**Kick-off: crop-spraying drone for rice**

A district crop-protection service needs a battery-driven drone that sprays pesticide and liquid fertiliser over rice. Its two-person crews now walk the paddies with knapsack sprayers, which is slow and exposes them to the chemicals. They will carry the drone from field to field on a small truck and look after it themselves. Plan for 20 a year.

What it must do:

- Carry 15 L (150 N) and spray at least 2 L/min, with line pressure up to 3.5 bar, over a 4 m swath.
- Hover for 10 minutes with a full tank on no more than 4.4 kW.
- Lift at least 1.7 times its full take-off weight, for gusts and recovery.
- Run at 44.4 V from two of the packs that the crews already charge: 22.2 V, 22 Ah, body 206 × 91 × 61 mm, 2.65 kg each.
- Weigh no more than 20 kg with packs and an empty tank.
- Stow within 2.7 × 1.5 m and 0.95 m high. Stowing and setting up need no tools.
- Take a refill and fresh packs within 3 minutes, without tools.
- Land with a full tank at 0.5 m/s on concrete without lasting damage.
- Stand spray drift, and hosing down at the end of each day.
- Let a person beside it cut power to all drives in one movement, with every cover shut.

We are a small airframe workshop. In house we have composite lay-up, welding, machining, plastic forming, sheet-metal work, printing and electronic assembly. Local firms do castings, mouldings, tube work, springs, circuit boards and surface treatment, and aeromodelling and farm-spray suppliers are within reach.

Please come back with a layout, its load cases, and a plain statement of any target that you can't meet.

**Design reasoning**

**Lifting 38 kg from a truck-sized machine**

I start with the mass, because everything else hangs on it. My estimate is 4.2 kg for body, canopy and avionics, 5.3 for the packs, 6.3 for six arms, 2.0 for their rotors, 2.1 for the legs, 1.3 for the tank and 1.5 for boom and pump. That is 22.7 kg, already over the 20 kg target. With 15 kg of liquid it takes off at 37.7 kg, or 370 N, and I size for that.

A direct-drive outrunner of 100 rpm/V with a 762 mm propeller should lift about 12 kg (118 N) at 3,900 rpm. Four of them give 470 N, only 1.3 times the weight. Four larger propellers could do it, but each motor would carry half as much thrust again, and losing one leaves nothing to balance the rest. Eight need a motor radius of 825 / (2 sin 22.5°) = 1,078 mm at the same spacing, so 2.92 m over the tips, which is too long for the truck. Six give 706 N, or 1.9 times the weight. On a radius of 825 mm, neighbouring tips clear by 63 mm and the span is 2,412 mm.

In hover each motor has at most 4,400 / 6 = 733 W. At about 2,800 rpm that is no more than 2.5 N m, against 3 N m rated and 5 N m peak. Two 6001 ball bearings carry the shaft.

**Arms that can't drop**

The usual fold lets the arms hang down. Here the rotor is 705 mm from its fold and the arm is only 622 mm above the ground, so a dropped motor would reach the floor. The arms swing sideways instead. Two stay fixed to left and right, and the other four turn 60° to lie beside them. Folded, neighbouring motor axes are 120 mm apart, which leaves 8 mm between the 112 mm motor plates. The propellers are first turned along their arms.

I take 130 N at each rotor as the design load. The arm is 6063 box tube, 30 × 40 × 1.2. Where it leaves its root fitting it sees 130 × 0.553 = 72 N m, or 38 N/mm². Round carbon tube would be lighter, but the box gives flat seats for motor plate and controller, and we can saw and drill it in a jig.

A milled 6061 head plugs the tube, glued over 50 mm and pinned through the side walls, so no hole weakens the top or bottom wall at the root. On the four folding arms the head turns in plain bearings on a 12 mm pin of hard-anodised 7075. Lift becomes a couple over 85 mm: 130 × 705 / 85 = 1,080 N up into the upper plate through an acetal pad, and 950 N down into the lower plate at the pivot. The plates' stress under this couple is still to be worked out. A sprung pin in the head drops into the lower plate at both ends of the swing, and a thumb pushes it up. Posts just beyond each place are the stops.

The body is therefore two 2.5 mm plates of 6061, 42.2 mm apart, joined by twelve posts and eight pins. A moulded shell would need tools and inserts at every pin. At 20 a year, laser-cut plates with reamed holes suit us better.

**Liquid in the middle**

The tank hangs under the centre, so that emptying it hardly shifts the balance, and the packs lie fore and aft on top. It is 312 mm square with a tapered bowl and holds about 16 L. I choose rotationally moulded HDPE with a 3 mm wall: a box welded from sheet has seams all round, and a blow mould is too much tool for this volume. Four hangers stand in slots in the outer wall, so no bolt passes the wet side. The filler spout comes up behind the deck, where it can be poured into with the canopy shut.

Nozzles under the motors would reach only 825 mm from the centre. A boom puts four nozzles at 600 and 1,665 mm on each side. Counting half a mean spacing beyond each end, they cover 3.33 + 1.11 = 4.4 m. Four tips at 0.6 L/min and 3 bar need 2.4 L/min, and the bought diaphragm pump is rated for 5 L/min and 3.5 bar.

The boom is 16 × 1 tube of 7075, 3,386 mm over its end plugs, so its ends fold too, at 1,022 mm. Three turns of a lever free a half-lapped joint. The end is lifted 3 mm off two dowels, swung 90° and set down again. The hose passes under the fold's axis, so folding bends it and doesn't pull it.

**Legs for concrete**

Two bent hoops of 18 × 2.5 tube in 6061 stand on two long skids. Four separate legs would each need a stiff root in a thin plate, whereas a hoop runs across under the body and is clamped twice. With the clamps taken as rigid, the four legs give about 240 N/mm. At 0.5 m/s the peak is 370 + √(370² + 240,000 × 37.7 × 0.5²) = 1,920 N, or 480 N a leg. Over 201 mm to the clamp that is 96 N m and 231 N/mm², only 4% under the 240 N/mm² at which 6061-T6 may yield, and that is for a level touchdown. Foam on the skids and the give of the plate soften the blow, but the plate is bent too.

**Power, leads and water**

The packs are in series only through a link plug on the left side, outside the canopy. Pulling it opens the whole circuit. It carries a 300 A fuse and an anti-spark contact. Leads of 25 mm² run to a heavy-copper board between the plates, and each arm has an 80 A controller beneath it. Each motor line has its own fuse on the board. Behind the link's 300 A fuse alone, a chafed 4 mm² lead could carry 75 A/mm² and burn, and that fuse would stop all six motors when it blew. I load a motor line's fuse to three quarters of its rating at most, even at the peak: 55 / 0.75 = 73 A, so it is an 80 A one. The link's fuse carries 6 × 35 = 210 A at rated load, but 6 × 55 = 330 A at the peak, which is 10% over its rating and may last only seconds. A folding arm's leads lie on the side that it folds towards, so folding slackens them. Each pack's two main leads cross in front of their plug, so that their fields largely cancel at the compass, which stands on a mast with the GPS antenna.

A sensor plugs in under each pack's main plug and sends cell voltages and temperature to the autopilot, which warns the pilot to land at 3.5 V a cell or 55 °C. The power module reads only the sum, and one cell at 3 V among eleven at 3.7 V takes that from 44.4 V to just 43.7 V. The sensors' outputs are isolated, because the packs are in series and a common earth would short one of them.

A printed nylon wall with foam seal and grommets closes the board's bay. The canopy is vacuum-formed ASA, 1.6 mm thick, on a foam seal. It opens forward on two friction hinges after two quarter-turn latches, and straps, pack plugs and sensors come undone by hand.

**Building and mending it**

The lower plate takes board, autopilot, bay wall, posts and pins. The welded legs are clamped beneath it and the tank is hung. The arms are lowered onto their pins, lock pins and pads go in, and the upper plate closes the body. Boom, pump and hoses follow, then packs and canopy, and the propellers last. Two band clamps on each cradle free the boom, with all that is on it, once suction hose and leads are undone. The stopcock elbow unscrews by hand and brings the strainer out. Changing an arm means taking off the upper plate, which I accept for the stiff root.

**Against the brief**

- Payload: the room is met, with about 16 L for 15 L. Carrying the 150 N hangs on the thrust, and on how far the tank's HDPE ledges creep under the hangers. Both are to be tested.
- Flow and pressure: 2.4 L/min by the tips' rating at 3 bar, from a pump rated for 3.5 bar. Hose losses are to be tested.
- Swath: 4.4 m by spacing. To be tested in the rotors' downwash.
- Hover: 4,400 W × 0.17 h = 748 Wh of the packs' 977 Wh. Ideal power for 370 N on these discs is about 2,750 W, so propellers, motors and controllers must together reach 63%. Power and time are to be tested.
- Lift: 1.9 times the weight on estimated thrust. To be tested.
- Supply: 2 × 22.2 = 44.4 V from the two given packs. Their sockets are my assumption, which the service has to confirm.
- Mass: missed, at about 22.7 kg against 20.
- Stowed size: met, at 2,412 × 1,360 × 822 mm against 2,700 × 1,500 × 950, with every fold worked by hand.
- Refill and packs: no tools needed. The 3 minutes are to be timed.
- Landing: not shown, and to be tested. By the sum above the hoops have little margin, and neither the plate's bending nor a touchdown on one skid is in it.
- Drift and hosing: to be tested. The motors are open and rely on varnish, sealed bearings and drain holes. The 1 mm gap between canopy and switch panel has no seal in the model yet, and needs one.
- Cutting power: missed. The link plug does it with the rotors at rest. While they turn, the plug lies inboard of their discs, out of safe reach, and the transmitter's cut has to stop the motors.

Other weak spots are mine too. The packs' monitors watch and switch nothing, and the sensors on them only warn. The 0.2 mm of end play at an arm's root lets its rotor rock by up to 0.2 × (705 + 620) / 85 = 3.1 mm between resting and lifting. The nozzle tips stand only 94 mm above the ground, so stubble can reach them. Before release I must shim the play down, and guard or raise the tips.

My next jobs are these, and all three hold up the release:

1. Add a power cut for all drives that a person beside the drone can work in one movement, safely outside the turning discs. The model that follows doesn't have it. Only the boom's ends reach outside the discs. I still have to work out a contactor that breaks 330 A at 50.4 V, its room and mass, and a stop line over the boom's fold that no shaken contact can open in flight.
2. Ask the service whether it accepts 22.7 kg plus that power cut, as I see no cheap way to save 2.7 kg.
3. Work out the plates under lift and landing, and the hoops when one skid lands first, and thicken whatever would yield.

design.py (build123d, millimetres) builds the pieces and their assembly, and ends with product, the parts list, where each made piece names the folder of its shop programs. Its other words: bodies: what moves as one, the first standing still; joins: how the copies of a body hold; joints: a tree, each at 0 in the pose drawn; stops: copies that meet at the end of a range; springs: their two ends; cables: drawn only; order: each copy with the way it comes from, and how far; show: about six seconds of the product at work; slings: cloth or cord fast to two bodies; carries: the load of its use; yearly: how many are made in a year; spec: the ratings, loads, sizes and flows of such a product; drives: what moves each axis; tools: tool points with their payload; balances: it walks, flies, swims or balances. Part 1 of 4:

FILE: design.py
"""Six-rotor crop sprayer with a 15 L tank and a four-nozzle boom. +Y is the nose, the boom lies along X."""

import functools
import math

from build123d import *


# Rotors and arms. Places along an arm are radii from the middle of the aircraft.
MOTOR_R = 825
ARM_ANGLES = [60 * k for k in range(6)]
ARM_Z = 622
ARM_W, ARM_H, ARM_WALL, ARM_CORNER = 30, 40, 1.2, 1.5
ARM_IN, ARM_OUT = 222, 837
PIVOT_R, LOCK_R = 120, 205  # the two upright bores of an arm's head
FOLDS = {2: -60, 3: 60, 5: -60, 6: 60}  # arms that swing to lie beside arms 1 and 4
HEAD_IN, HEAD_SPIGOT, HEAD_PLAY, HEAD_PIN = 106, 50, 0.1, 235
HEAD_WEB, HEAD_LUG, HEAD_WINDOW, HEAD_ROUND = 3, 6, 16, 4.5
HEAD_POCKETS = [(134, 191, 2), (227, 280, 4)]  # from, to, and how far inside the top and bottom faces
LEAD_TIE_R, LEAD_TIE_Z, LEAD_TIE_HOLE = 165, 12, 4
SEAT_BORE, SEAT_CHAMFER, PIVOT_BORE, PIVOT_BUSH_L, THRUST_D, THRUST_T = 14, 0.4, 12, 7, 20, 1  # flanged plain bearing 12 x 14 x 7
PIVOT_SEAT, PIVOT_SPIGOT, PIVOT_PLAY, END_PLAY = 9, 2.3, 0.05, 0.2
LOCK_HOLE, LOCK_SLOT, LOCK_TRAVEL = 10.5, 5.6, 4
LOCK_COLLAR, LOCK_NECK, LOCK_BUTTON = (10.3, 3), (5, 4.5), (9.5, 4)  # across and long
LOCK_CUP_L, LOCK_CUP_FLOOR, LOCK_CUP_BORE, SPRING_BORE = 13, 2, 12.1, 8
SPRING_D, SPRING_WIRE, SPRING_COILS, SPRING_FREE, SPRING_L = 7.6, 0.8, 10, 36, 26  # 11 N when locked, 16 N when pressed
BUSH_FLANGE, BUSH_L, BUSH_WALL, BUSH_PLAY, BUSH_KEY_HOLE = 2, 6, 1.2, 0.2, 10
MOUNT_D, MOUNT_T, MOUNT_TAIL, MOUNT_BORE = 112, 3, 73, 16
MOUNT_SCREWS = (-66, -53)  # from the rotor's axis
NUT_BAR_W, NUT_BAR_T, NUT_BAR_ENDS = 20, 6, (-73, -10)
LEAD_SLOT_X, LEAD_SLOT = 33, (16, 8)
KEY_HOLE = 9  # lets the innermost motor screw and its key through the arm
ESC_R, ESC_SIZE = 697, (84, 34, 16)
GUARD_SIZE, GUARD_T = (112, 36), 2
ESC_POSTS, ESC_POST_D, ESC_POST_HOLE = [(-50, -10), (50, 10)], 6, 6.2
WIRE_SLOTS, WIRE_SLOT = (ESC_R - 73, ESC_R + 73), (28, 14)
MOTOR_D, MOTOR_H = 90, 43
MOTOR_PCD, MOTOR_TAP = 40, 9  # motor face: 4 x M4 on PCD 40
STATOR_D, STATOR_Z, STATOR_H, STATOR_TEETH, MAGNETS = 80, 11, 20, 36, 42
TOWER_D, SHAFT_D, BEARING_D, BEARING_W, BEARING_ZS = 34, 12, 28, 8, (3, 23)  # bearings 6001
PROP_D, HUB_D, HUB_H, HUB_BORE = 762, 42, 10, 10
PROP_PCD = 23  # propeller face: 4 x M4 on PCD 23 round a 10 pilot
PROP_PLATE_D, PROP_PLATE_T = 36, 2.5
PROP_ANGLES = [15, 105, 100, 75, -20, 38]
BLADE = [(14, 24, 7, 0, 0), (42, 32, 6.5, 8, 1), (80, 54, 6.5, 20, 2), (125, 68, 6, 18, 2), (185, 66, 5, 13, 2),
         (255, 55, 4, 10, 3), (320, 41, 2.8, 8, 4), (362, 27, 2, 7, 5), (PROP_D / 2, 10, 1, 6, 5)]  # radius, chord, thickness, twist, rise

# Centre body
PLATE_T, DECK_GAP = 2.5, ARM_H + 2 * THRUST_T + END_PLAY
FLOOR_Z = ARM_Z - DECK_GAP / 2  # top of the lower plate
BELLY_Z = FLOOR_Z - PLATE_T
ROOF_Z = ARM_Z + DECK_GAP / 2  # underside of the upper plate
DECK_Z = ROOF_Z + PLATE_T
PLATE_EDGE, PLATE_CORNER = [(226, 30), (184, 92), (146, 192), (106, 235), (76, 235), (62, 212)], 10  # one quarter
DECK_TAIL = (154, 240)
BELLY_WINDOW, WINDOW_R = (90, 66), 158  # lightening between the arms
DECK_OPENING, DECK_TONGUE = 150, (30, 27)  # the tongue holds the battery leads
POST_D, FOLD_STOP_X, STOP_PLAY = 10, 170, 0.5
BAY_FLAT, BAY_WALL, BAY_PEG, BAY_DRAIN = 96, 1.6, (3, 2), (0, 82)
BAY_HOLE, BAY_HOLE_Z, BAY_BORE = 20, 16, 12  # a motor plug passes the hole
SEAL_W, SEAL_FREE, SEAL_T = 5, 3, 2  # foam tape, squeezed by a third
CANOPY_W, CANOPY_TAIL, CANOPY_NOSE, CANOPY_H = 300, -236, 180, 88
CANOPY_CORNER, CANOPY_EDGE, CANOPY_DRAFT, CANOPY_CROWN, CANOPY_WALL = 20, 14, 3, 3000, 1.6
FITTING_GASKET = 1  # under hinges and latches, on the formed sheet's uneven side
CANOPY_NOTCH, NOTCH_CORNER = (116, 40), 6  # for the switch panel
HINGE_X, HINGE_W, HINGE_LEAF, HINGE_T, HINGE_H, HINGE_SCREWS, CANOPY_WASHER_T = 45, 36, 22, 2, 6, (10, 14), 1
DOUBLER_SIZE, DOUBLER_T, DOUBLER_Z, DOUBLER_CORNER, DOUBLER_HOLE = (256, 58), 3, 34, 4, 13  # inside the canopy's front wall
LATCH_X, LATCH_Z, LATCH_D, LATCH_HOLE, LATCH_L, LATCH_SHAFT, LATCH_SQUARE = 50, 33, 16, 16.5, 18, 9, 6
CAM_W, CAM_T, CAM_TURN, HOOK_R, HOOK_W, HOOK_ARC, HOOK_RAMP = 12, 2, 135, 16, 5, 70, (20, 2)  # the ramp: degrees, and how far it draws
CLIP_YS, CLIP_Z, DECK_CLIP, CLIP_EYE = (145, -10), 30, (122, 55), 3.5  # hold the antenna's lead
MAST_Y, MAST_D, MAST_L = -75, 5, 72
GPS_D, GPS_H, GPS_LEAD, GPS_LEAD_HOLE = 56, 9, (22, -58), 6
FOOT_D, FOOT_H, FOOT_BOSS, FOOT_SOCKET, FOOT_STUD = 20, 14, 10, 10, 12
MAST_BORE = MAST_D + 0.1
MAST_PLATE_D, MAST_PLATE_T, GLUE_LINE = 44, 2, 0.1  # spreads a knock on the mast over the canopy
SEAT_D, SEAT_H = 24, 13
BRACKET_T, BRACKET_FOOT, BRACKET_HOLE = 1.5, 20, 13
BRACKET_W, BRACKET_H, BRACKET_STUD_X, BRACKET_WINDOW = 24, 22, 6, (8, 8, 1.5)
STUD_D, STUD_L = 4, 12  # self-clinching
PANEL_W, PANEL_H, PANEL_GAP, PANEL_BOLT_X, SWITCH_X, SWITCH_Z = 130, 46, 1, 57, 44, 24
LINK_SCREW_X, LINK_DEPTH, LINK_PROUD, LINK_L, LINK_PLAY = 27, 26, 3, 30, 0.2
SWITCH_HOLE, SWITCH_NECK = 6.2, 7  # arming button and pump switch, M6 x 0.75
LAMP_R, LAMP_SIZE, LAMP_HOLE, LAMP_GLAND = 256, (26, 26, 7), 6, 3
PACK_SIZE, PACK_Y, PACK_BOSS, PACK_POLE_Z = (206, 91, 61), 120, (56, 10, 40), 38  # 6 cells, 22 Ah
TRAY_T, TRAY_LIP, TRAY_LIFT, TRAY_PLAY, PAD_T = 1.5, 12, 5.5, 2, 5
TRAY_SCREWS, TRAY_WINDOW = (88, 28), (66, 56)
STRAP_X, STRAP_W, STRAP_T = 40, 20, 1.2
BOARD_FLAT, BOARD_T, BOARD_LIFT, BOARD_SCREWS = 62, 2, 5.5, (20, 28)
SOCKET_R, SMALL_SOCKETS, SMALL_SOCKET_R = 52, (150, 270), 58  # motors; pump and power module
FUSE_IN, FUSE_SIZE = 8, (11, 7.5, 4.5)  # inward of a motor socket's pins
POLE_X, MAIN_LEAD, MAIN_BEND, MAIN_HOLE, MAIN_GROMMET = 10.5, 9.5, 30, 7.5, 13  # 25 mm2
MAIN_SLOPE = 30  # one lead of a pack dips by this angle and the other rises over it
MAIN_PLUG, MAIN_NOSE = (44, 20, 20), (38, 14, 10)  # wide, high and long
CELL_PLUG, CELL_NOSE = (30, 9, 14), (25, 5, 10)  # likewise, for a pack's sensor
# Lying connectors XT60PW-F and XT30PW-F. From the pins: back, shoulder, nose and the plug's end; anchors: ahead, aside, long, wide
XT60 = {"body": (15.5, 8.1), "nose": (13.8, 6.4), "along": (-1.85, 7.65, 15.35, 24), "pitch": 7.2, "pin": 2.7, "anchor": (6, 6.75, 1.7, 0.6)}
XT30 = {"body": (9.9, 5.2), "nose": (8.8, 4), "along": (-1.5, 8.05, 14.05, 19), "pitch": 5, "pin": 1.9, "anchor": (5, 5.5, 1, 1)}
PILLAR_H, DAMPER_H, PILOT_TRAY, PILOT_SIZE = 18, 8, (52, 68, 1.5), (50, 82, 16)
BELLY_LEAD, LEAD_HOLE = (-182, 45), 16

# Landing gear
SKID_X, SKID_Z, SKID_L, SKID_D, SKID_WALL = 297, 14, 1350, 20, 1.5
FOAM_D, FOAM_BORE, FERRULE_L, FERRULE_END = 28, 19.5, 25, 5
HOOP_Y, HOOP_D, HOOP_WALL, HOOP_BEND, SPLAY = 210, 18, 2.5, 72, 10
SHOE_D, SHOE_L, SHOE_BORE = 25, 30, SKID_D + 0.1
SHOE_H, SHOE_TOP, SHOE_PIN, PIN_D, PIN_HOLE = 16, 46, 38, 3, 3.2  # along the leg, from the skid's axis
RAIL_Z, RAIL_D, RAIL_WALL, RAIL_L = 163, 14, 2, 2 * HOOP_Y - 13
RAIL_VENT = 3  # in the leg under each end of a rail, lets the hot air out in welding
CLAMP_L, CLAMP_W, CLAMP_H, CLAMP_GAP, CLAMP_SCREW = 36, 12, 12, 1, 13
PLUG_PLAY = 0.3
SHOE_PLUG_D = HOOP_D - 2 * HOOP_WALL - PLUG_PLAY
CLAMP_OUT = CLAMP_H + CLAMP_GAP / 2
HOOP_Z = BELLY_Z - CLAMP_OUT

# Tank
TANK_TOP, TANK_W, TANK_CORNER, TANK_EDGE, TANK_WALL = 562, 312, 62, 10, 3
TANK_BOWL = [(108, TANK_W / 2, TANK_CORNER), (146, 142, 62), (188, 109, 56), (220, 70, 46), (238, 40, 34)]  # depth, half width, corner radius
SPOUT_Y, SPOUT_D, SPOUT_TOP, SPOUT_KNEE, SPOUT_SLOPE, SPOUT_BEND = -276, 60, 5, -29, 9, 35
SPOUT_BORE, SPOUT_BLEND, POCKET_RIM, TANK_FLUTE = 50, 8, 3.5, (60, 4)  # the flute stiffens the top
POCKET_AT, POCKET_W, POCKET_LEDGE, POCKET_L, POCKET_DEEP, POCKET_SHALLOW = 60, 34, 20, 60, 31, 8
HANGER_X, HANGER_D, HANGER_SPIGOT, HANGER_FOOT, TANK_WASHER = 139, 12, 10, (18, 8), (22, 6.6, 2)
HANGER_SLOT, SLOT_RIM = 11, 1.2  # a slot in place of a tunnel leaves the wall whole and draws from the mould
POCKET_RAMP = 30  # the shallow pockets lie across the mould's pull, and the warm wall rides over this slope
BREATHER_AT, BREATHER_HOLE = (0, 45), 10  # the tank's only vent, as the spout floods in nose-up flight
NECK_H, NECK_BORE = 18, 44
CAP_D, CAP_H, CAP_TOP, CAP_PITCH = 72, 22, 3, 3  # the neck is M60 x 3
GASKET_D, GASKET_FREE, GASKET_T = 61, 2.5, 2  # squeezed by a fifth
TANK_BOTTOM = TANK_TOP - TANK_BOWL[-1][0]
OUTLET_HOLE, OUTLET_FLANGE, OUTLET_BORE, OUTLET_L = 26, (36, 4), 19, 14
OUTLET_D, OUTLET_PITCH, OUTLET_THREAD = 26.44, 1.814, 11  # G 3/4
STRAINER_D, STRAINER_L, STRAINER_SEAT = 16, 26, (12, 6)  # screws onto M12 x 1
ELBOW_DROP, ELBOW_PORT, ELBOW_TURN, COCK_X, COCK_D, COCK_BORE = 16, 46, 130, 21, 12, 7
BARB_D, BARB_L, BARB_RIDGE, BARB_NOSE = 8, 14, 9, 4  # the pump's barbs, for hose 12 x 8

# Boom and spray line
BOOM_Z, BOOM_D, BOOM_WALL, BOOM_END = 189, 16, 1, 1690
CRADLE_D, CRADLE_L, CRADLE_DROP, STUB_D, STUB_ENDS = 20, 44, 1, 14, (3, BOOM_Z - RAIL_Z - 7.8)
BAND_X, BAND_W, BAND_T = 15, 9, 0.7
NOZZLE_XS, HOSE_DROP, PORT_X, NOZZLE_VALVE, NOZZLE_SEAT = (600, 1665), 24, 30, 54, 70
KNUCKLE_X, KNUCKLE_W, KNUCKLE_BACK, KNUCKLE_END, KNUCKLE_PIN, KNUCKLE_ROUND = 1022, 18, 19, 49, 36, 10  # lap joint
KNUCKLE_BORE, WASHER_T, DISC_T, GRIP_STUD, RELIEF = 6.1, 1.6, 1.5, 10, (4.6, 2)
DOWEL_D, DOWEL_L, DOWEL_PROUD, DOWEL_R, DOWEL_HOLE, KNUCKLE_LIFT = 3, 8, 2.5, 6.2, (3.1, 4), 3
KNUCKLE_PLUG_D = BOOM_D - 2 * BOOM_WALL - PLUG_PLAY
LEVER_T, LEVER_TIP, LEVER_GRIP = 12, (36, 48), (11, 25)
LEVER = [(-8, 0), (8, 0), (8, 27), (17, 40), (36, 41), (36, 55), (7, 58), (-8, 30)]
PUMP_CLAMP_X, PUMP_TRAY, SONAR_PLATE, CARRIER_T = 45, (116, 80), (112, 88), 1.5
PUMP_FEET, PUMP_FOOT_H, PUMP_AXIS_H, PUMP_H = (26, 31), 4, 23, 46
PUMP_BASE_T = 7
PUMP_Z = BOOM_Z + CLAMP_OUT + CARRIER_T + PUMP_FOOT_H
PUMP_INLET, PUMP_OUTLET, PUMP_SWITCH = (-48, 16, 18), (-48, -16, 28), (14, 16, 28)
PUMP_PLUG_AT, PUMP_PLUG = (-160, 42, BOOM_Z + 19), (26, 9)
SONAR_Y, SONAR_D, SONAR_SCREW, SONAR_PLATE_Y, SONAR_SIZE = 44, 16, 16, 18, (44, 24, 20)
TEE_AT, TEE_L, TIE_XS, PUSH_IN = (-150, PUMP_OUTLET[1], BOOM_Z + 19), 22, (245, 1090), 12

M3_HOLE, M4_HOLE, M6_HOLE = 3.4, 4.5, 6.6
CLINCH_HOLE = {3: 4.2, 4: 5.4}
COARSE = {3: 0.5, 4: 0.7, 6: 1}
POST_TAP = {3: (8, 10), 4: (10, 13), 6: (12, 15)}  # tapped and drilled depths, as are the next two
LEVER_TAP, GRIP_TAP = (18, 22), (12, 15)
HEADS = {7380: {3: (5.7, 1.65, 2), 4: (7.6, 2.2, 2.5), 6: (10.5, 3.3, 4)}, 4762: {4: (7, 4, 3), 6: (10, 6, 5)}}  # across, high, key
LOCK_NUTS = {4: (7, 3.2, 5), 6: (10, 5.2, 7)}  # flats, hexagon, whole height
BOTTOM = (Align.CENTER, Align.CENTER, Align.MIN)
TOP = (Align.CENTER, Align.CENTER, Align.MAX)
FLIP, ALONG_X, ALONG_Y = Rot(180, 0, 0), Rot(0, 90, 0), Rot(-90, 0, 0)


def sin(degrees):
    return math.sin(math.radians(degrees))


def cos(degrees):
    return math.cos(math.radians(degrees))


def tan(degrees):
    return math.tan(math.radians(degrees))


def polar(radius, degrees):
    return radius * cos(degrees), radius * sin(degrees)


def four(x, y):
    return [(x, y), (-x, y), (-x, -y), (x, -y)]


def leg_x(z):
    return SKID_X - (z - SKID_Z) * tan(SPLAY)


def wall_face(turn, distance, height):
    """On a wall that leans in like the canopy's and has its foot at that distance; Z points outward, Y down the wall."""
    return Rot(0, 0, turn) * Pos(0, distance - height * tan(CANOPY_DRAFT), height) * Rot(CANOPY_DRAFT - 90, 0, 0)


# The posts between the plates stop an arm just past its two locked places: the inner hoop posts when open, the fold stops when folded.
STOP_OFFSET = (ARM_W + POST_D) / 2 + STOP_PLAY
HOOP_CLAMP_X = ((HOOP_Y - CLAMP_SCREW) * cos(60) - STOP_OFFSET) / sin(60)
HOOP_POSTS = four(HOOP_CLAMP_X, HOOP_Y - CLAMP_SCREW) + four(HOOP_CLAMP_X, HOOP_Y + CLAMP_SCREW)
FOLD_STOPS = four(FOLD_STOP_X, PIVOT_R * sin(60) - STOP_OFFSET)
PIVOTS = [polar(PIVOT_R, a) for a in ARM_ANGLES] + [polar(LOCK_R, a) for k, a in enumerate(ARM_ANGLES, 1) if k not in FOLDS]
LOCKS = [polar(LOCK_R, ARM_ANGLES[k - 1]) for k in FOLDS]
LOCK_TOP = DECK_GAP - END_PLAY / 2 - LOCK_CUP_FLOOR - LOCK_TRAVEL  # from the lower plate, as is the next
SPRING_Z = LOCK_TOP + LOCK_TRAVEL - SPRING_L
LOCK_END = -LOCK_COLLAR[1] - LOCK_NECK[1] - LOCK_BUTTON[1]
SPIGOT_W, SPIGOT_H, HEAD_OUT = ARM_W - 2 * (ARM_WALL + HEAD_PLAY), ARM_H - 2 * (ARM_WALL + HEAD_PLAY), ARM_IN + HEAD_SPIGOT
BAY_PEGS = [(0, side * (BAY_FLAT - SEAL_W / 2)) for side in (1, -1)]
BAY_PORTS = [Rot(0, 0, angle) * Pos(BAY_FLAT - BAY_WALL, 0, BAY_HOLE_Z) * ALONG_X for angle in (*ARM_ANGLES, SMALL_SOCKETS[0])]
PACK_FACE = PACK_SIZE[1] / 2 + PACK_BOSS[1]
MAIN_PADS = (POLE_X + MAIN_BEND, PACK_Y - PACK_FACE - MAIN_PLUG[2] - MAIN_BEND)
MAIN_LEADS = [(MAIN_PADS[0], side * MAIN_PADS[1]) for side in (1, -1)]
DOWELS = [polar(DOWEL_R, a) for a in (0, 180)]
DOWEL_HOLES = [polar(DOWEL_R, a) for a in (0, 90, 180, 270)]
HANGERS = four(HANGER_X, POCKET_AT)
MOTOR_SCREWS = [polar(MOTOR_PCD / 2, a) for a in (0, 90, 270, 180)]
PROP_SCREWS = [polar(PROP_PCD / 2, a) for a in (45, 135, 225, 315)]
TRAY_POSTS = [(x, side * PACK_Y + y) for side in (1, -1) for x, y in four(*TRAY_SCREWS)]
# Hinges, latches and switch panel, from the deck
HINGES = [Pos(x, CANOPY_NOSE - HINGE_H * tan(CANOPY_DRAFT) + (HINGE_H + FITTING_GASKET) / cos(CANOPY_DRAFT), HINGE_H) for x in (HINGE_X, -HINGE_X)]
LEAVES = [hinge * Rot(CANOPY_DRAFT, 0, 0) for hinge in HINGES]
LEAF_SCREWS = [leaf * Pos(side * HINGE_SCREWS[0], -HINGE_H, HINGE_SCREWS[1]) * ALONG_Y for leaf in LEAVES for side in (1, -1)]
DOUBLER = wall_face(0, CANOPY_NOSE, DOUBLER_Z) * Pos(0, 0, -CANOPY_WALL - GLUE_LINE) * FLIP
HINGE_BOLTS = [(hinge.position.X + side * HINGE_SCREWS[0], hinge.position.Y + HINGE_SCREWS[1]) for hinge in HINGES for side in (1, -1)]
LATCHES = [wall_face(180, -CANOPY_TAIL, LATCH_Z) * Pos(x, 0, FITTING_GASKET) for x in (-LATCH_X, LATCH_X)]
CANOPY_GRIP = FITTING_GASKET + CANOPY_WALL
CAM_Z = -LATCH_L - 0.2  # the cam's outer face, along a latch's axis
CATCH_Z = round((LATCHES[0] * Pos(0, HOOK_R, CAM_Z)).position.Z + 0.1, 1)
BRACKETS = [Pos(*tuple((latch * Pos(BRACKET_T / 2, HOOK_R, CAM_Z - CAM_T / 2)).position)[:2]) * Rot(0, 0, 90) for latch in LATCHES]
PANEL_AT, PANEL_FACE = Rot(0, 0, 90) * Pos(0, CANOPY_W / 2 - CANOPY_WALL - PANEL_GAP), wall_face(0, 0, SWITCH_Z)
PANEL_HOLES = [(side * x, d) for x, d in ((SWITCH_X, SWITCH_HOLE), (LINK_SCREW_X, M3_HOLE)) for side in (1, -1)]
PANEL_BOLTS = [tuple((PANEL_AT * Pos(side * PANEL_BOLT_X, -BRACKET_HOLE)).position)[:2] for side in (1, -1)]
BRACKET_STUDS = [tuple((bracket * Pos(side * BRACKET_STUD_X, -BRACKET_HOLE)).position)[:2] for bracket in BRACKETS for side in (1, -1)]
DECK_BOLTS = PANEL_BOLTS + HINGE_BOLTS + BRACKET_STUDS
HANGER_L = BELLY_Z - TANK_TOP
ESC_POST_L = ARM_H - ARM_WALL + ESC_SIZE[2]
BOOM_OUTER_L = BOOM_END - KNUCKLE_X - KNUCKLE_BACK
FOAM_MIDDLE_L = 2 * HOOP_Y - SHOE_L
FOAM_END_L = SKID_L / 2 + FERRULE_END - FERRULE_L - HOOP_Y - SHOE_L / 2


# Canopy, tank and propeller


@functools.cache
def canopy_body(inset):
    """The canopy's outer shape, or the room that lies so far inside it."""
    with BuildPart() as body:
        with BuildSketch():
            with Locations((0, (CANOPY_NOSE + CANOPY_TAIL) / 2)):
                RectangleRounded(CANOPY_W - 2 * inset, CANOPY_NOSE - CANOPY_TAIL - 2 * inset, CANOPY_CORNER - inset)
        extrude(amount=CANOPY_H + 5, taper=CANOPY_DRAFT)
        with BuildSketch(Plane.YZ):
            with Locations((MAST_Y, CANOPY_H - CANOPY_CROWN)):
                Circle(CANOPY_CROWN - inset)
        extrude(amount=CANOPY_W, both=True, mode=Mode.INTERSECT)
        fillet(body.faces().sort_by(Axis.Z)[-1].edges(), CANOPY_EDGE - inset)
    return body.part


def canopy_notch():
    """Upright, in the left wall, and open at the foot."""
    with BuildSketch(Plane.YZ.offset(-CANOPY_W / 2)) as notch:
        RectangleRounded(CANOPY_NOTCH[0], 2 * CANOPY_NOTCH[1], NOTCH_CORNER)
    return notch.sketch


def make_canopy():
    with BuildPart() as canopy:
        add(canopy_body(0))
        add(canopy_body(CANOPY_WALL), mode=Mode.SUBTRACT)
        split(bisect_by=Plane.XY.offset(SEAL_T))
        extrude(canopy_notch(), amount=10, both=True, mode=Mode.SUBTRACT)
        with Locations(*LEAF_SCREWS):
            Cylinder(M4_HOLE / 2, 10, mode=Mode.SUBTRACT)
        with Locations(*LATCHES):
            Cylinder(LATCH_HOLE / 2, 10, mode=Mode.SUBTRACT)
        with Locations((0, MAST_Y, CANOPY_H)):
            Cylinder(M6_HOLE / 2, 10, mode=Mode.SUBTRACT)
        with Locations((*GPS_LEAD, CANOPY_H)):
            Cylinder(GPS_LEAD_HOLE / 2, 10, mode=Mode.SUBTRACT)
    return canopy.part


def hinge_doubler_outline():
    with BuildSketch() as outline:
        RectangleRounded(*DOUBLER_SIZE, DOUBLER_CORNER)
        add(holes(DOUBLER_HOLE, [tuple((DOUBLER.inverse() * screw).position)[:2] for screw in LEAF_SCREWS]), mode=Mode.SUBTRACT)
    return outline.sketch


def make_hinge_doubler():
    """Cemented to the front wall over the hinges' washers, which locate it. It carries the hinges' friction torque out to the canopy's corners."""
    return plate(hinge_doubler_outline(), DOUBLER_T)


def tank_pocket(depth, grow, side, run):
    """A recess in the +X wall: a level ledge above, a ramp that runs out below, and a flank toward the nearer corner that runs out so far for each mm of depth."""
    out, back, ledge, half = TANK_W / 2, TANK_W / 2 - depth, -POCKET_LEDGE, side * POCKET_W / 2
    ramp = (POCKET_L - 24) / depth
    with BuildPart() as pocket:
        with BuildSketch(Plane.XZ):
            Polygon((back, ledge), (back, ledge - 24), (out + 12, ledge - POCKET_L - 12 * ramp), (out + 30, ledge - POCKET_L - 12 * ramp), (out + 30, ledge), align=None)
            if grow:
                offset(amount=grow, kind=Kind.INTERSECTION)
        extrude(amount=2 * POCKET_W, both=True)
        with BuildSketch():
            Polygon(*[(back - 1, -half), (out + 12, -half), (out + 12, half + side * 12 * run), (back - 1, half - side * (depth + 1) * run)][::side], align=None)
            if grow:
                offset(amount=grow, kind=Kind.INTERSECTION)
        extrude(amount=-TANK_W, mode=Mode.INTERSECT)
        fillet([e for e in pocket.edges() if e.bounding_box().min.X < out], 2 + grow)
    return pocket.part


@functools.cache
def tank_body(inset):
    """The tank's outer shape, or the room that lies so far inside it. Z = 0 is its top."""
    slopes = [math.degrees(math.atan2(a[1] - b[1], b[0] - a[0])) for a, b in zip(TANK_BOWL, TANK_BOWL[1:])]
    leans = [0, *[(a + b) / 2 for a, b in zip(slopes, slopes[1:])], 90]
    with BuildPart() as body:
        for (depth, half, corner), lean in zip(TANK_BOWL, leans):
            thinner = inset * max(cos(lean), 0.25)
            with BuildSketch(Plane.XY.offset(inset * sin(lean) - depth)):
                RectangleRounded(2 * (half - thinner), 2 * (half - thinner), corner - thinner)
        loft()
        with BuildSketch(Plane.XY.offset(-TANK_BOWL[0][0])):
            RectangleRounded(TANK_W - 2 * inset, TANK_W - 2 * inset, TANK_CORNER - inset)
        extrude(amount=TANK_BOWL[0][0] - inset)
        fillet(body.edges().group_by(Axis.Z)[-1], TANK_EDGE - inset)
        root = -TANK_W / 2 + 20
        with BuildLine(Plane.YZ) as spout:
            FilletPolyline((root, SPOUT_KNEE + (SPOUT_Y - root) * tan(SPOUT_SLOPE)), (SPOUT_Y, SPOUT_KNEE), (SPOUT_Y, SPOUT_TOP - inset), radius=SPOUT_BEND)
        with BuildSketch(Plane.XY.offset(SPOUT_TOP - inset)):
            with Locations((0, SPOUT_Y)):
                Circle(SPOUT_D / 2 - inset)
        sweep(path=spout.line)
        fillet(body.edges(Select.NEW), SPOUT_BLEND + inset)
        with Locations(Pos(0, 0, TANK_FLUTE[0] - TANK_FLUTE[1]) * ALONG_X):
            Cylinder(TANK_FLUTE[0] + inset, 2 * TANK_W, mode=Mode.SUBTRACT)
        for turn in (0, 90, 180, 270):
            depth, run = (POCKET_SHALLOW, 1 / tan(POCKET_RAMP)) if turn % 180 else (POCKET_DEEP, 0)
            add([Rot(0, 0, turn) * Pos(0, side * POCKET_AT) * tank_pocket(depth, inset, side, run) for side in (-1, 1)], mode=Mode.SUBTRACT)
            fillet(body.edges(Select.NEW), POCKET_RIM - inset / 2)
        with BuildSketch(Plane.XY.offset(1)):
            with Locations(*four(HANGER_X + POCKET_DEEP / 2, POCKET_AT)):
                SlotCenterToCenter(POCKET_DEEP, HANGER_SLOT + 2 * inset)
        extrude(amount=-POCKET_LEDGE - 2, mode=Mode.SUBTRACT)
        if not inset:
            fillet(body.edges(Select.NEW), SLOT_RIM)
    return body.part


def make_tank():
    with BuildPart() as tank:
        add(tank_body(0))
        add(tank_body(TANK_WALL), mode=Mode.SUBTRACT)
        with Locations((0, SPOUT_Y, SPOUT_TOP)):
            Cylinder(SPOUT_BORE / 2, 2 * TANK_WALL, align=TOP, mode=Mode.SUBTRACT)
        with Locations(BREATHER_AT):
            Cylinder(BREATHER_HOLE / 2, 2 * TANK_WALL, align=TOP, mode=Mode.SUBTRACT)
        with Locations((0, 0, -TANK_BOWL[-1][0])):
            Cylinder(OUTLET_HOLE / 2, 4 * TANK_WALL, mode=Mode.SUBTRACT)
    return tank.part


def aerofoil(radius, chord, thickness, twist, rise):
    """A blade's cambered section; its leading edge is toward +Y."""
    camber = 0.035 * chord * min(twist / 6, 1)
    stations = [(1, 0.05), (0.75, 0.3), (0.5, 0.45), (0.25, 0.5), (0.07, 0.33)]
    side = lambda sign: [(0, (0.4 - s) * chord, 4 * camber * s * (1 - s) - camber / 2 + sign * t * thickness) for s, t in stations]
    points = [*side(1), (0, 0.4 * chord, -camber / 2), *side(-1)[::-1]]
    outline = Wire([Edge.make_spline([Vector(p) for p in points], parameters=list(range(len(points)))), Edge.make_line(points[-1], points[0])])
    return Pos(radius, 0, HUB_H / 2 + rise) * Rot(twist, 0, 0) * Face(outline)


@functools.cache
def make_propeller_ccw():
    blade = loft([aerofoil(*row) for row in BLADE])
    with BuildPart() as propeller:
        Cylinder(HUB_D / 2, HUB_H, align=BOTTOM)
        with PolarLocations(0, 2):
            add(blade)
        Hole(HUB_BORE / 2)
        with Locations(*PROP_SCREWS):
            Hole(M4_HOLE / 2)
    return propeller.part


def make_propeller_cw():
    with BuildPart() as propeller:
        add(make_propeller_ccw())
        mirror(about=Plane.XZ, mode=Mode.REPLACE)
    return propeller.part


def hoop_path():
    start = SKID_Z + SHOE_H * cos(SPLAY)
    return [(-leg_x(start), start), (-leg_x(HOOP_Z), HOOP_Z), (leg_x(HOOP_Z), HOOP_Z), (leg_x(start), start)]


def skid_frame(side):
    """On the skid's axis, with Z up the leg."""
    return Pos(side * SKID_X, 0, SKID_Z) * Rot(0, -side * SPLAY, 0)


def make_hoop():
    """The rails meet it on its -Y side."""
    with BuildPart() as hoop:
        with BuildLine(Plane.XZ) as path:
            FilletPolyline(*hoop_path(), radius=HOOP_BEND)
        with BuildSketch(Plane(skid_frame(-1) * Pos(0, 0, SHOE_H))):
            Circle(HOOP_D / 2)
            Circle(HOOP_D / 2 - HOOP_WALL, mode=Mode.SUBTRACT)
        sweep(path=path.line)
        with Locations(*[skid_frame(side) * Pos(0, 0, SHOE_PIN) * Rot(90, 0, 0) for side in (-1, 1)]):
            Cylinder(PIN_HOLE / 2, 2 * HOOP_D, mode=Mode.SUBTRACT)
        with Locations(*[Pos(side * leg_x(RAIL_Z), 0, RAIL_Z) * ALONG_Y for side in (-1, 1)]):
            Cylinder(RAIL_VENT / 2, HOOP_D, align=TOP, mode=Mode.SUBTRACT)
    return hoop.part


# Shapes that several pieces share


def turned(*corners):
    """A round piece about Z, from its half section as (radius, z)."""
    with BuildPart() as piece:
        with BuildSketch(Plane.XZ):
            Polygon(*corners, align=None)
        revolve(axis=Axis.Z)
    return piece.part


def tube(outside, inside, length, align=BOTTOM):
    with BuildPart() as piece:
        Cylinder(outside / 2, length, align=align)
        Cylinder(inside / 2, length, align=align, mode=Mode.SUBTRACT)
    return piece.part


def holes(diameter, places):
    """Round cut-outs, as a sketch to subtract."""
    with BuildSketch() as cutouts:
        with Locations(*places):
            Circle(diameter / 2)
    return cutouts.sketch


def tapped(size, depth, drilled):
    """A blind tapped hole that runs down from z = 0, with its drill's point."""
    core = (size - COARSE[size]) / 2
    return turned((0, 0), (size / 2, 0), (size / 2, -depth), (core, -depth), (core, -drilled), (0, -drilled - core * tan(20)))


def plate(outline, thickness):
    with BuildPart() as piece:
        extrude(outline, amount=thickness, dir=(0, 0, 1))
    return piece.part


def angle_bracket(width, height, lean):
    """A foot along -Y and an upright that leans over it; the origin is where their outer faces would meet."""
    t, tip = BRACKET_T, (-height * sin(lean), height * cos(lean))
    with BuildPart() as bracket:
        with BuildSketch(Plane.YZ) as section:
            inner = (-t / cos(lean) - t * tan(lean), t)
            Polygon((-BRACKET_FOOT, 0), (0, 0), tip, (tip[0] - t * cos(lean), tip[1] - t * sin(lean)), inner, (-BRACKET_FOOT, t), align=None)
            fillet(section.vertices().sort_by_distance((0, 0))[0], 2 * t)
            fillet(section.vertices().sort_by_distance(inner)[0], t)
        extrude(amount=width / 2, both=True)
    return bracket.part


# Arms


def head_pocket(start, end, flange):
    with BuildSketch(Plane.XZ) as pocket:
        with Locations(((start + end) / 2, 0)):
            RectangleRounded(end - start, ARM_H - 2 * flange, HEAD_ROUND)
    return pocket.sketch


def head_window(x):
    return head_pocket(x - HEAD_WINDOW / 2, x + HEAD_WINDOW / 2, HEAD_LUG)


def make_arm_head():
    """An I-beam that turns between the plates and plugs the arm's tube, whose root thus has no hole in a loaded wall. The leads lie in its side."""
    with BuildPart() as head:
        with Locations(((HEAD_IN + ARM_IN) / 2, 0)):
            Box(ARM_IN - HEAD_IN, ARM_W, ARM_H)
        with Locations(((ARM_IN + HEAD_OUT) / 2, 0)):
            Box(HEAD_SPIGOT, SPIGOT_W, SPIGOT_H)
        chamfer(head.edges().filter_by(Axis.Y).group_by(Axis.X)[-1], 1)
        with BuildSketch(Plane.XZ):
            with Locations(*[(ARM_IN + HEAD_ROUND, side * (SPIGOT_H / 2 + HEAD_ROUND)) for side in (1, -1)]):
                SlotCenterToCenter(2 * HEAD_ROUND, 2 * HEAD_ROUND)  # the cutter's run-out
        extrude(amount=ARM_W / 2, both=True, mode=Mode.SUBTRACT)
        for side in (1, -1):
            with BuildSketch(Plane.XZ.offset(side * HEAD_WEB / 2)):
                with Locations(((HEAD_IN + HEAD_OUT) / 2, 0)):
                    Rectangle(HEAD_OUT - HEAD_IN, ARM_H - 2 * HEAD_LUG)
                for pocket in HEAD_POCKETS:
                    add(Plane.XZ.to_local_coords(head_pocket(*pocket)))
            extrude(amount=side * ARM_W, mode=Mode.SUBTRACT)
        for x in (PIVOT_R, LOCK_R):
            extrude(head_window(x), amount=HEAD_WEB, both=True, mode=Mode.SUBTRACT)
            with Locations(Pos(x, 0, ARM_H / 2), Pos(x, 0, -ARM_H / 2) * FLIP):
                CounterSinkHole(SEAT_BORE / 2, SEAT_BORE / 2 + SEAT_CHAMFER, ARM_H / 2, 90)
        with Locations(*[Pos(LEAD_TIE_R, 0, z) * ALONG_Y for z in (LEAD_TIE_Z, -LEAD_TIE_Z)]):
            Cylinder(LEAD_TIE_HOLE / 2, ARM_W, mode=Mode.SUBTRACT)
        with Locations(Pos(HEAD_PIN, 0) * ALONG_Y):
            Cylinder(PIN_D / 2, ARM_W, mode=Mode.SUBTRACT)
    return head.part


def make_arm():
    """Box tube; x is measured from the middle of the aircraft."""
    with BuildPart() as arm:
        with BuildSketch(Plane.YZ.offset(ARM_IN)):
            RectangleRounded(ARM_W, ARM_H, ARM_CORNER)
            RectangleRounded(ARM_W - 2 * ARM_WALL, ARM_H - 2 * ARM_WALL, ARM_CORNER - ARM_WALL, mode=Mode.SUBTRACT)
        extrude(amount=ARM_OUT - ARM_IN)
        with Locations(Pos(HEAD_PIN, 0) * ALONG_Y):
            Cylinder(PIN_HOLE / 2, ARM_W, mode=Mode.SUBTRACT)
        with BuildSketch():
            add(holes(M3_HOLE, [(ESC_R + x, y) for x, y in ESC_POSTS]))
            add(holes(M4_HOLE, [(MOTOR_R + x, 0) for x in (*MOUNT_SCREWS, -MOTOR_PCD / 2)]))
        extrude(amount=ARM_H, mode=Mode.SUBTRACT)
        with BuildSketch():
            add(holes(ESC_POST_HOLE, [(ESC_R + x, y) for x, y in ESC_POSTS]))
            add(holes(KEY_HOLE, [(MOTOR_R - MOTOR_PCD / 2, 0)]))
            with Locations(*[(x, 0) for x in WIRE_SLOTS]):
                SlotOverall(*WIRE_SLOT)
        extrude(amount=-ARM_H, mode=Mode.SUBTRACT)
        with Locations(Pos(LAMP_R, 0) * ALONG_Y):
            Cylinder(LAMP_HOLE / 2, ARM_W, align=BOTTOM, mode=Mode.SUBTRACT)
    return arm.part


def make_arm_bush():
    """Lines an arm's tip for the leads, and carries the nut bar in a pocket under the tube's roof. It points along +X into the tube."""
    w, h = ARM_W - 2 * (ARM_WALL + BUSH_PLAY), ARM_H - 2 * (ARM_WALL + BUSH_PLAY)
    axis, floor = ARM_OUT - MOTOR_R, ARM_H / 2 - ARM_WALL - NUT_BAR_T
    near, far = axis - NUT_BAR_ENDS[1] - BUSH_PLAY, axis - NUT_BAR_ENDS[0] + BUSH_PLAY
    with BuildPart() as bush:
        with BuildSketch(Plane.YZ):
            RectangleRounded(ARM_W, ARM_H, ARM_CORNER)
        extrude(amount=-BUSH_FLANGE)
        with BuildSketch(Plane.YZ):
            RectangleRounded(w, h, 2)
        extrude(amount=far + BUSH_WALL)
        chamfer(bush.faces().sort_by(Axis.X)[-1].edges(), 0.3)
        with BuildSketch(Plane.YZ):
            RectangleRounded(w - 2 * BUSH_WALL, h - 2 * BUSH_WALL, 2)
        extrude(amount=2 * far, both=True, mode=Mode.SUBTRACT)
        fillet(bush.faces().sort_by(Axis.X)[0].inner_wires()[0].edges(), 1.5)
        with Locations((BUSH_L, 0, -h / 2)):
            Box(far, w - 2 * BUSH_WALL, 3 * BUSH_WALL, align=(Align.MIN, Align.CENTER, Align.MIN), mode=Mode.SUBTRACT)
        with BuildSketch(Plane.XZ):
            with Locations((far / 2, -3)):
                with GridLocations(far / 2 - BUSH_L, 0, 2, 1):
                    RectangleRounded(far / 2 - 2 * BUSH_L, h / 2, 4)
        extrude(amount=w, both=True, mode=Mode.SUBTRACT)
        with Locations(((near + far) / 2, 0, floor - BUSH_WALL)):
            Box(far - near + 2 * BUSH_WALL - 0.6, w - BUSH_WALL, NUT_BAR_T + BUSH_WALL - BUSH_PLAY - 0.5, align=BOTTOM)
        with Locations(((near + far) / 2, 0, floor)):
            Box(far - near, NUT_BAR_W + 2 * BUSH_PLAY, ARM_H, align=BOTTOM, mode=Mode.SUBTRACT)
        with Locations((axis + MOTOR_PCD / 2, 0, floor)):
            Cylinder(BUSH_KEY_HOLE / 2, BUSH_WALL, align=TOP, mode=Mode.SUBTRACT)
        with Locations(*[(axis - x, 0, floor) for x in MOUNT_SCREWS]):
            Cylinder(M6_HOLE / 2, BUSH_WALL, align=TOP, mode=Mode.SUBTRACT)  # room for the screws' tips
    return bush.part


def make_pivot_pin():
    """Stands fast between the plates, in their reamed holes; the screws squeeze the plates onto its shoulders, never onto the arm."""
    r, spigot, top, c = (PIVOT_BORE - PIVOT_PLAY) / 2, (PIVOT_SEAT - PIVOT_PLAY) / 2, DECK_GAP + PIVOT_SPIGOT, 0.3
    with BuildPart() as pin:
        add(turned((0, -PIVOT_SPIGOT), (spigot - c, -PIVOT_SPIGOT), (spigot, c - PIVOT_SPIGOT), (spigot, 0), (r - c, 0), (r, c),
                   (r, DECK_GAP - c), (r - c, DECK_GAP), (spigot, DECK_GAP), (spigot, top - c), (spigot - c, top), (0, top)))
        with Locations(Pos(0, 0, top), Pos(0, 0, -PIVOT_SPIGOT) * FLIP):
            add(tapped(6, *POST_TAP[6]), mode=Mode.SUBTRACT)
    return pin.part


def make_lock_pin():
    """Its shoulder, z = 0, lies on the lower plate and its collar fills a lock hole. A thumb on the button brings the neck into the slot."""
    r, collar, neck, button, c = (PIVOT_BORE - PIVOT_PLAY) / 2, LOCK_COLLAR[0] / 2, LOCK_NECK[0] / 2, LOCK_BUTTON[0] / 2, 0.4
    under, foot = -LOCK_COLLAR[1], LOCK_END + LOCK_BUTTON[1]
    return turned((0, LOCK_END), (button - 1, LOCK_END), (button, LOCK_END + 1), (button, foot), (neck, foot), (neck, under), (button, under),
                  (collar, under + c), (collar, 0), (r - c, 0), (r, c), (r, LOCK_TOP - c), (r - c, LOCK_TOP), (SPRING_BORE / 2, LOCK_TOP),
                  (SPRING_BORE / 2, SPRING_Z), (0, SPRING_Z))


def make_lock_spring():
    return tube(SPRING_D, SPRING_D - 2 * SPRING_WIRE, SPRING_L)


def make_thrust_pad():
    """Slides under the upper plate, on z = 0; its cup guides the lock pin, seats the spring and ends the pin's travel."""
    r, bore = SEAT_BORE / 2 + 0.04, LOCK_CUP_BORE / 2
    return turned((0, 0), (THRUST_D / 2 - 0.3, 0), (THRUST_D / 2, 0.3), (THRUST_D / 2, THRUST_T), (r, THRUST_T), (r, LOCK_CUP_L - 0.4), (r - 0.4, LOCK_CUP_L),
                  (bore, LOCK_CUP_L), (bore, LOCK_CUP_FLOOR), (0, LOCK_CUP_FLOOR))


def motor_plate_outline():
    with BuildSketch() as outline:
        Circle(MOUNT_D / 2)
        Polygon((-MOUNT_TAIL, -ARM_W / 2), (-MOUNT_D / 4, -0.42 * MOUNT_D), (-MOUNT_D / 4, 0.42 * MOUNT_D), (-MOUNT_TAIL, ARM_W / 2), align=None)
        fillet(outline.vertices().group_by(Axis.X)[0], 5)
        Circle(MOUNT_BORE / 2, mode=Mode.SUBTRACT)
        add(holes(M4_HOLE, MOTOR_SCREWS + [(x, 0) for x in MOUNT_SCREWS]), mode=Mode.SUBTRACT)
        with Locations((LEAD_SLOT_X, 0)):
            SlotOverall(*LEAD_SLOT, rotation=90, mode=Mode.SUBTRACT)
        with PolarLocations(LEAD_SLOT_X + 2, 4, start_angle=45):
            Circle(9, mode=Mode.SUBTRACT)  # cooling air and drainage
    return outline.sketch


def make_motor_plate():
    return plate(motor_plate_outline(), MOUNT_T)


def make_nut_bar():
    """Lies inside the arm's tip; the motor plate is screwed to it through the tube's wall."""
    with BuildPart() as bar:
        with Locations((sum(NUT_BAR_ENDS) / 2, 0)):
            Box(NUT_BAR_ENDS[1] - NUT_BAR_ENDS[0], NUT_BAR_W, NUT_BAR_T, align=TOP)
        with Locations(*[(x, 0) for x in MOUNT_SCREWS]):
            Hole(4 / 2)
        with Locations((-MOTOR_PCD / 2, 0)):
            Hole(M4_HOLE / 2)
    return bar.part


def guard_outline():
    with BuildSketch() as outline:
        RectangleRounded(*GUARD_SIZE, 5)
        add(holes(M3_HOLE, ESC_POSTS), mode=Mode.SUBTRACT)
        with GridLocations(40, 16, 2, 2):
            SlotOverall(30, 6, mode=Mode.SUBTRACT)  # cooling slots
    return outline.sketch


def make_controller_guard():
    return plate(guard_outline(), GUARD_T)


def tapped_post(diameter, length, size):
    r, c = diameter / 2, 0.3
    with BuildPart() as post:
        add(turned((0, 0), (r - c, 0), (r, c), (r, length - c), (r - c, length), (0, length)))
        with Locations(Pos(0, 0, length), FLIP):
            add(tapped(size, *POST_TAP[size]), mode=Mode.SUBTRACT)
    return post.part


def make_controller_post():
    return tapped_post(ESC_POST_D, ESC_POST_L, 3)


def propeller_plate_outline():
    with BuildSketch() as outline:
        Circle(PROP_PLATE_D / 2)
        add(holes(M4_HOLE, PROP_SCREWS), mode=Mode.SUBTRACT)
        Circle(HUB_BORE / 2 - 2, mode=Mode.SUBTRACT)
    return outline.sketch


def make_propeller_plate():
    return plate(propeller_plate_outline(), PROP_PLATE_T)


# Centre body


def body_plate(tail, pin_hole):
    """What both plates share: the rim from its right half, and the holes of pivot pins and posts."""
    right = [(x, -y) for x, y in tail[::-1]] + PLATE_EDGE
    with BuildSketch() as outline:
        Polygon(*right, *[(-x, y) for x, y in right[::-1]], align=None)
        fillet(outline.vertices(), PLATE_CORNER)
        add(holes(pin_hole, PIVOTS), mode=Mode.SUBTRACT)
        add(holes(M4_HOLE, HOOP_POSTS + FOLD_STOPS), mode=Mode.SUBTRACT)
    return outline.sketch


def lock_track(k):
    """The slot that a lock pin's neck runs in, with a lock hole at each end: arm open, and arm folded."""
    with BuildSketch() as track:
        with BuildLine():
            arc = CenterArc(PIVOTS[k - 1], LOCK_R - PIVOT_R, ARM_ANGLES[k - 1], FOLDS[k])
        SlotArc(arc, LOCK_SLOT)
        add(holes(LOCK_HOLE, [arc @ 0, arc @ 1]))
    return track.sketch


def lower_plate_outline(pin_hole=PIVOT_SEAT):
    with BuildSketch() as outline:
        add(body_plate(PLATE_EDGE, pin_hole))
        add([lock_track(k) for k in FOLDS], mode=Mode.SUBTRACT)
        add(holes(M6_HOLE, HANGERS), mode=Mode.SUBTRACT)
        add(holes(LEAD_HOLE, [BELLY_LEAD]), mode=Mode.SUBTRACT)
        add(holes(CLINCH_HOLE[3], four(*BOARD_SCREWS)), mode=Mode.SUBTRACT)
        add(holes(M3_HOLE, [*BAY_PEGS, BAY_DRAIN]), mode=Mode.SUBTRACT)
        with Locations((0, WINDOW_R), (0, -WINDOW_R)):
            RectangleRounded(*BELLY_WINDOW, 16, mode=Mode.SUBTRACT)
    return outline.sketch


def make_lower_plate():
    return plate(lower_plate_outline(), PLATE_T)


def upper_plate_outline(pin_hole=PIVOT_SEAT):
    with BuildSketch() as opening:
        Circle(DECK_OPENING / 2)
        with Locations((DECK_TONGUE[0], 0)):
            RectangleRounded(DECK_OPENING, 2 * DECK_TONGUE[1], 8, align=(Align.MIN, Align.CENTER), mode=Mode.SUBTRACT)
        fillet(opening.vertices().group_by(Axis.X)[-1], 4)
    with BuildSketch() as outline:
        add(body_plate([*PLATE_EDGE[:2], DECK_TAIL], pin_hole))
        add(opening.sketch, mode=Mode.SUBTRACT)
        add(holes(MAIN_GROMMET, MAIN_LEADS), mode=Mode.SUBTRACT)
        add(holes(CLINCH_HOLE[3], TRAY_POSTS), mode=Mode.SUBTRACT)
        add(holes(M4_HOLE, DECK_BOLTS), mode=Mode.SUBTRACT)
    return outline.sketch


def make_upper_plate():
    return plate(upper_plate_outline(), PLATE_T)


def bay_ring(width):
    with BuildSketch() as ring:
        RegularPolygon(BAY_FLAT, 12, major_radius=False, rotation=15)
        RegularPolygon(BAY_FLAT - width, 12, major_radius=False, rotation=15, mode=Mode.SUBTRACT)
    return ring.sketch


def make_bay_wall():
    """Shuts the spray out from power board and autopilot. It is bedded in sealant on the lower plate and carries a foam seal for the upper."""
    high = DECK_GAP - SEAL_T
    wall, lip = bay_ring(BAY_WALL), bay_ring(SEAL_W)
    with BuildPart() as bay:
        extrude(wall, amount=high)
        extrude(lip, amount=BAY_WALL)
        extrude(Pos(0, 0, high) * lip, amount=-BAY_WALL)
        with Locations(*BAY_PEGS):
            Cylinder(BAY_PEG[0] / 2, BAY_PEG[1], align=TOP)
        with Locations(*BAY_PORTS):
            Cylinder(BAY_HOLE / 2, 4 * BAY_WALL, mode=Mode.SUBTRACT)
    return bay.part


def make_body_post():
    return tapped_post(POST_D, DECK_GAP, 4)


def make_canopy_bracket():
    """Stands right under a latch's axis, so that a pull on the canopy cannot turn the hook out of its window."""
    with BuildPart() as bracket:
        add(angle_bracket(BRACKET_W, BRACKET_H, 0))
        with Locations(*[(x, -BRACKET_HOLE) for x in (-BRACKET_STUD_X, BRACKET_STUD_X)]):
            Cylinder(STUD_D / 2, 4 * BRACKET_T, mode=Mode.SUBTRACT)
        with BuildSketch(Plane.XZ):
            with Locations((0, CATCH_Z)):
                RectangleRounded(*BRACKET_WINDOW, align=(Align.CENTER, Align.MAX))
        extrude(amount=BRACKET_T, mode=Mode.SUBTRACT)
    return bracket.part


def panel_cutouts():
    """For the link's socket and its two screws, the arming button and the pump switch."""
    with BuildSketch() as cutouts:
        RectangleRounded(MAIN_PLUG[0] + 2 * LINK_PLAY, MAIN_PLUG[1] + 2 * LINK_PLAY, 3)
        for x, d in PANEL_HOLES:
            add(holes(d, [(x, 0)]))
    return cutouts.sketch


def make_switch_panel():
    """Stands just behind the canopy's notch, and leans as its wall does."""
    with BuildPart() as panel:
        add(angle_bracket(PANEL_W, PANEL_H, CANOPY_DRAFT))
        with Locations(*[(x, -BRACKET_HOLE) for x in (-PANEL_BOLT_X, PANEL_BOLT_X)]):
            Cylinder(M4_HOLE / 2, 4 * BRACKET_T, mode=Mode.SUBTRACT)
        extrude(PANEL_FACE * panel_cutouts(), amount=2 * BRACKET_T, both=True, mode=Mode.SUBTRACT)
    return panel.part


def tray_windows():
    with BuildSketch() as windows:
        with GridLocations(TRAY_WINDOW[0] + 16, 0, 2, 1):
            RectangleRounded(*TRAY_WINDOW, 10)
    return windows.sketch


def make_battery_tray():
    """A floor with an upturned lip at each end."""
    half = PACK_SIZE[0] / 2 + TRAY_PLAY
    with BuildPart() as tray:
        with BuildSketch(Plane.XZ):
            with Locations((0, TRAY_LIP)):
                RectangleRounded(2 * (half + TRAY_T), 2 * TRAY_LIP, 2 * TRAY_T)
                RectangleRounded(2 * half, 2 * (TRAY_LIP - TRAY_T), TRAY_T, mode=Mode.SUBTRACT)
        extrude(amount=PACK_SIZE[1] / 2, both=True)
        split(bisect_by=Plane.XY.offset(TRAY_LIP), keep=Keep.BOTTOM)
        with BuildSketch():
            add(tray_windows())
            add(holes(M3_HOLE, four(*TRAY_SCREWS)))
        extrude(amount=TRAY_T, mode=Mode.SUBTRACT)
    return tray.part


def battery_pad_outline():
    with BuildSketch() as outline:
        RectangleRounded(*PACK_SIZE[:2], 4)
        add(tray_windows(), mode=Mode.SUBTRACT)
        add(holes(8, four(*TRAY_SCREWS)), mode=Mode.SUBTRACT)
    return outline.sketch


def make_battery_pad():
    return plate(battery_pad_outline(), PAD_T)

def pilot_tray_outline():
    with BuildSketch() as outline:
        RectangleRounded(*PILOT_TRAY[:2], 6)
        add(holes(M3_HOLE, four(*BOARD_SCREWS)), mode=Mode.SUBTRACT)
    return outline.sketch


def make_autopilot_tray():
    return plate(pilot_tray_outline(), PILOT_TRAY[2])


def board_outline():
    with BuildSketch() as outline:
        RegularPolygon(BOARD_FLAT, 6, major_radius=False, rotation=30)
        fillet(outline.vertices(), 12)
    return outline.sketch


def connector_legs(kind, play):
    """A lying connector's two pins and two anchors, or with no play their holes."""
    ahead, aside, length, width = kind["anchor"]
    with BuildSketch() as legs:
        with GridLocations(0, kind["pitch"], 1, 2):
            Circle(kind["pin"] / 2 - play)
        with Locations((ahead, aside), (ahead, -aside)):
            SlotOverall(length - 2 * play, width - 2 * play) if length > width else Circle(width / 2 - play)
    return legs.sketch


def make_power_board():
    """Distribution board: battery leads in, fused outlets for six motors, pump and power module. It is varnished once its leads are on."""
    with BuildPart() as board:
        extrude(board_outline(), amount=BOARD_T)
        with Locations(*four(*BOARD_SCREWS)):
            Hole(3.2 / 2)
        with Locations(*MAIN_LEADS):
            Hole(MAIN_HOLE / 2)
        with BuildSketch():
            for kind, angles, radius in ((XT60, ARM_ANGLES, SOCKET_R), (XT30, SMALL_SOCKETS, SMALL_SOCKET_R)):
                legs = connector_legs(kind, 0)
                with Locations(*[Rot(0, 0, angle) * Pos(radius, 0) for angle in angles]):
                    add(legs)
        extrude(amount=BOARD_T, mode=Mode.SUBTRACT)
    return board.part


def make_mast_foot():
    boss, bore = FOOT_BOSS / 2, MAST_BORE / 2
    return turned((0, -FOOT_STUD), (2.4, -FOOT_STUD), (3, 0.6 - FOOT_STUD), (3, 0), (FOOT_D / 2, 0), (FOOT_D / 2, 2), (boss, 2), (boss, FOOT_H - 1),
                  (boss - 1, FOOT_H), (bore, FOOT_H), (bore, FOOT_H - FOOT_SOCKET), (0, FOOT_H - FOOT_SOCKET))


def mast_plate_outline():
    with BuildSketch() as outline:
        Circle(MAST_PLATE_D / 2)
        Circle(M6_HOLE / 2, mode=Mode.SUBTRACT)
    return outline.sketch


def make_mast_plate():
    return plate(mast_plate_outline(), MAST_PLATE_T)


def make_mast():
    with BuildPart() as mast:
        Cylinder(MAST_D / 2, MAST_L, align=BOTTOM)
    return mast.part


def make_antenna_seat():
    """Drawn with its flat face on z = 0 and its socket upward."""
    boss, bore = FOOT_BOSS / 2, MAST_BORE / 2
    return turned((0, 0), (SEAT_D / 2, 0), (SEAT_D / 2, 2), (boss, 5), (boss, SEAT_H - 1), (boss - 1, SEAT_H), (bore, SEAT_H),
                  (bore, SEAT_H - FOOT_SOCKET), (0, SEAT_H - FOOT_SOCKET))


# Landing gear


def shoe_flank():
    """Where a flank that comes down from the leg's seat meets the ring, as an angle above level."""
    seat = Vector(HOOP_D / 2 + 1, SHOE_H)
    return math.degrees(math.atan2(seat.Y, seat.X) - math.acos(SHOE_D / 2 / seat.length))


def make_leg_shoe():
    """A ring round the skid, whose axis is Y, with a solid plug for the leg."""
    plug, (x, z) = SHOE_PLUG_D / 2, polar(SHOE_D / 2, shoe_flank())
    with BuildPart() as shoe:
        with BuildSketch(Plane.XZ):
            Circle(SHOE_D / 2)
            Polygon((x, z), (HOOP_D / 2 + 1, SHOE_H), (-HOOP_D / 2 - 1, SHOE_H), (-x, z), align=None)
        extrude(amount=SHOE_L / 2, both=True)
        add(turned((0, SHOE_H), (plug, SHOE_H), (plug, SHOE_TOP - 1), (plug - 1, SHOE_TOP), (0, SHOE_TOP)))
        with Locations(*[Rot(turn, 0, 0) * Pos(0, 0, SHOE_L / 2) for turn in (90, -90)]):
            CounterSinkHole(SHOE_BORE / 2, SHOE_BORE / 2 + SEAT_CHAMFER, SHOE_L / 2, 90)
        with Locations(Pos(0, 0, SHOE_PIN) * ALONG_Y, ALONG_X):
            Cylinder(PIN_D / 2, 2 * SHOE_D, mode=Mode.SUBTRACT)
    return shoe.part


def make_skid():
    with BuildPart() as skid:
        with Locations(ALONG_Y):
            add(tube(SKID_D, SKID_D - 2 * SKID_WALL, SKID_L, Align.CENTER))
        with Locations(*[Pos(0, y) * ALONG_X for y in (HOOP_Y, -HOOP_Y)]):
            Cylinder(PIN_HOLE / 2, 2 * SKID_D, mode=Mode.SUBTRACT)  # level, where a landing does not stretch the tube
    return skid.part


def make_middle_foam():
    return tube(FOAM_D, FOAM_BORE, FOAM_MIDDLE_L, Align.CENTER)


def make_end_foam():
    return tube(FOAM_D, FOAM_BORE, FOAM_END_L)


def make_rail():
    """Cross tube along Y, coped at both ends to the legs."""
    with BuildPart() as rail:
        with Locations(ALONG_Y):
            add(tube(RAIL_D, RAIL_D - 2 * RAIL_WALL, RAIL_L, Align.CENTER))
        with GridLocations(0, 2 * HOOP_Y, 1, 2):
            Hole(HOOP_D / 2)
    return rail.part


def clamp_half(seat):
    """Grips a tube that lies along X through the origin; two halves leave a gap, so that the screws squeeze."""
    with BuildPart() as half:
        with Locations((0, 0, CLAMP_GAP / 2)):
            Box(CLAMP_W, CLAMP_L, CLAMP_H, align=BOTTOM)
        with Locations(ALONG_X):
            Cylinder(seat / 2, 2 * CLAMP_W, mode=Mode.SUBTRACT)
        with GridLocations(0, 2 * CLAMP_SCREW, 1, 2):
            Hole(M4_HOLE / 2)
    return half.part


def make_clamp_half():
    return clamp_half(BOOM_D)


def make_hoop_clamp_half():
    return clamp_half(HOOP_D)


def make_cradle():
    """A little less than half a tube; the boom lies in it along X."""
    with BuildPart() as cradle:
        with Locations(ALONG_X):
            add(tube(CRADLE_D, BOOM_D, CRADLE_L, Align.CENTER))
        split(bisect_by=Plane.XY.offset(-CRADLE_DROP), keep=Keep.BOTTOM)
    return cradle.part


def make_cradle_stub():
    """Coped to the rail, whose axis is Y, and to the cradle above."""
    with BuildPart() as stub:
        with Locations((0, 0, STUB_ENDS[0])):
            Cylinder(STUB_D / 2, STUB_ENDS[1] - STUB_ENDS[0], align=BOTTOM)
        with Locations(ALONG_Y):
            Cylinder(RAIL_D / 2, 2 * STUB_D, mode=Mode.SUBTRACT)
        with Locations(Pos(0, 0, BOOM_Z - RAIL_Z) * ALONG_X):
            Cylinder(CRADLE_D / 2, 2 * STUB_D, mode=Mode.SUBTRACT)
    return stub.part


# Tank fittings


def make_tank_hanger():
    """Stands on the tank's top, which is z = 0; its spigot stands in the tank's slot and takes the bolt's squeeze."""
    post, spigot, bore, (foot, high), c = HANGER_D / 2, HANGER_SPIGOT / 2, M6_HOLE / 2, HANGER_FOOT, 0.4
    return turned((bore, -POCKET_LEDGE), (spigot - c, -POCKET_LEDGE), (spigot, c - POCKET_LEDGE), (spigot, 0), (foot / 2, 0), (foot / 2, high - 2), (foot / 2 - 2, high),
                  (post, high), (post, HANGER_L - c), (post - c, HANGER_L), (bore, HANGER_L))
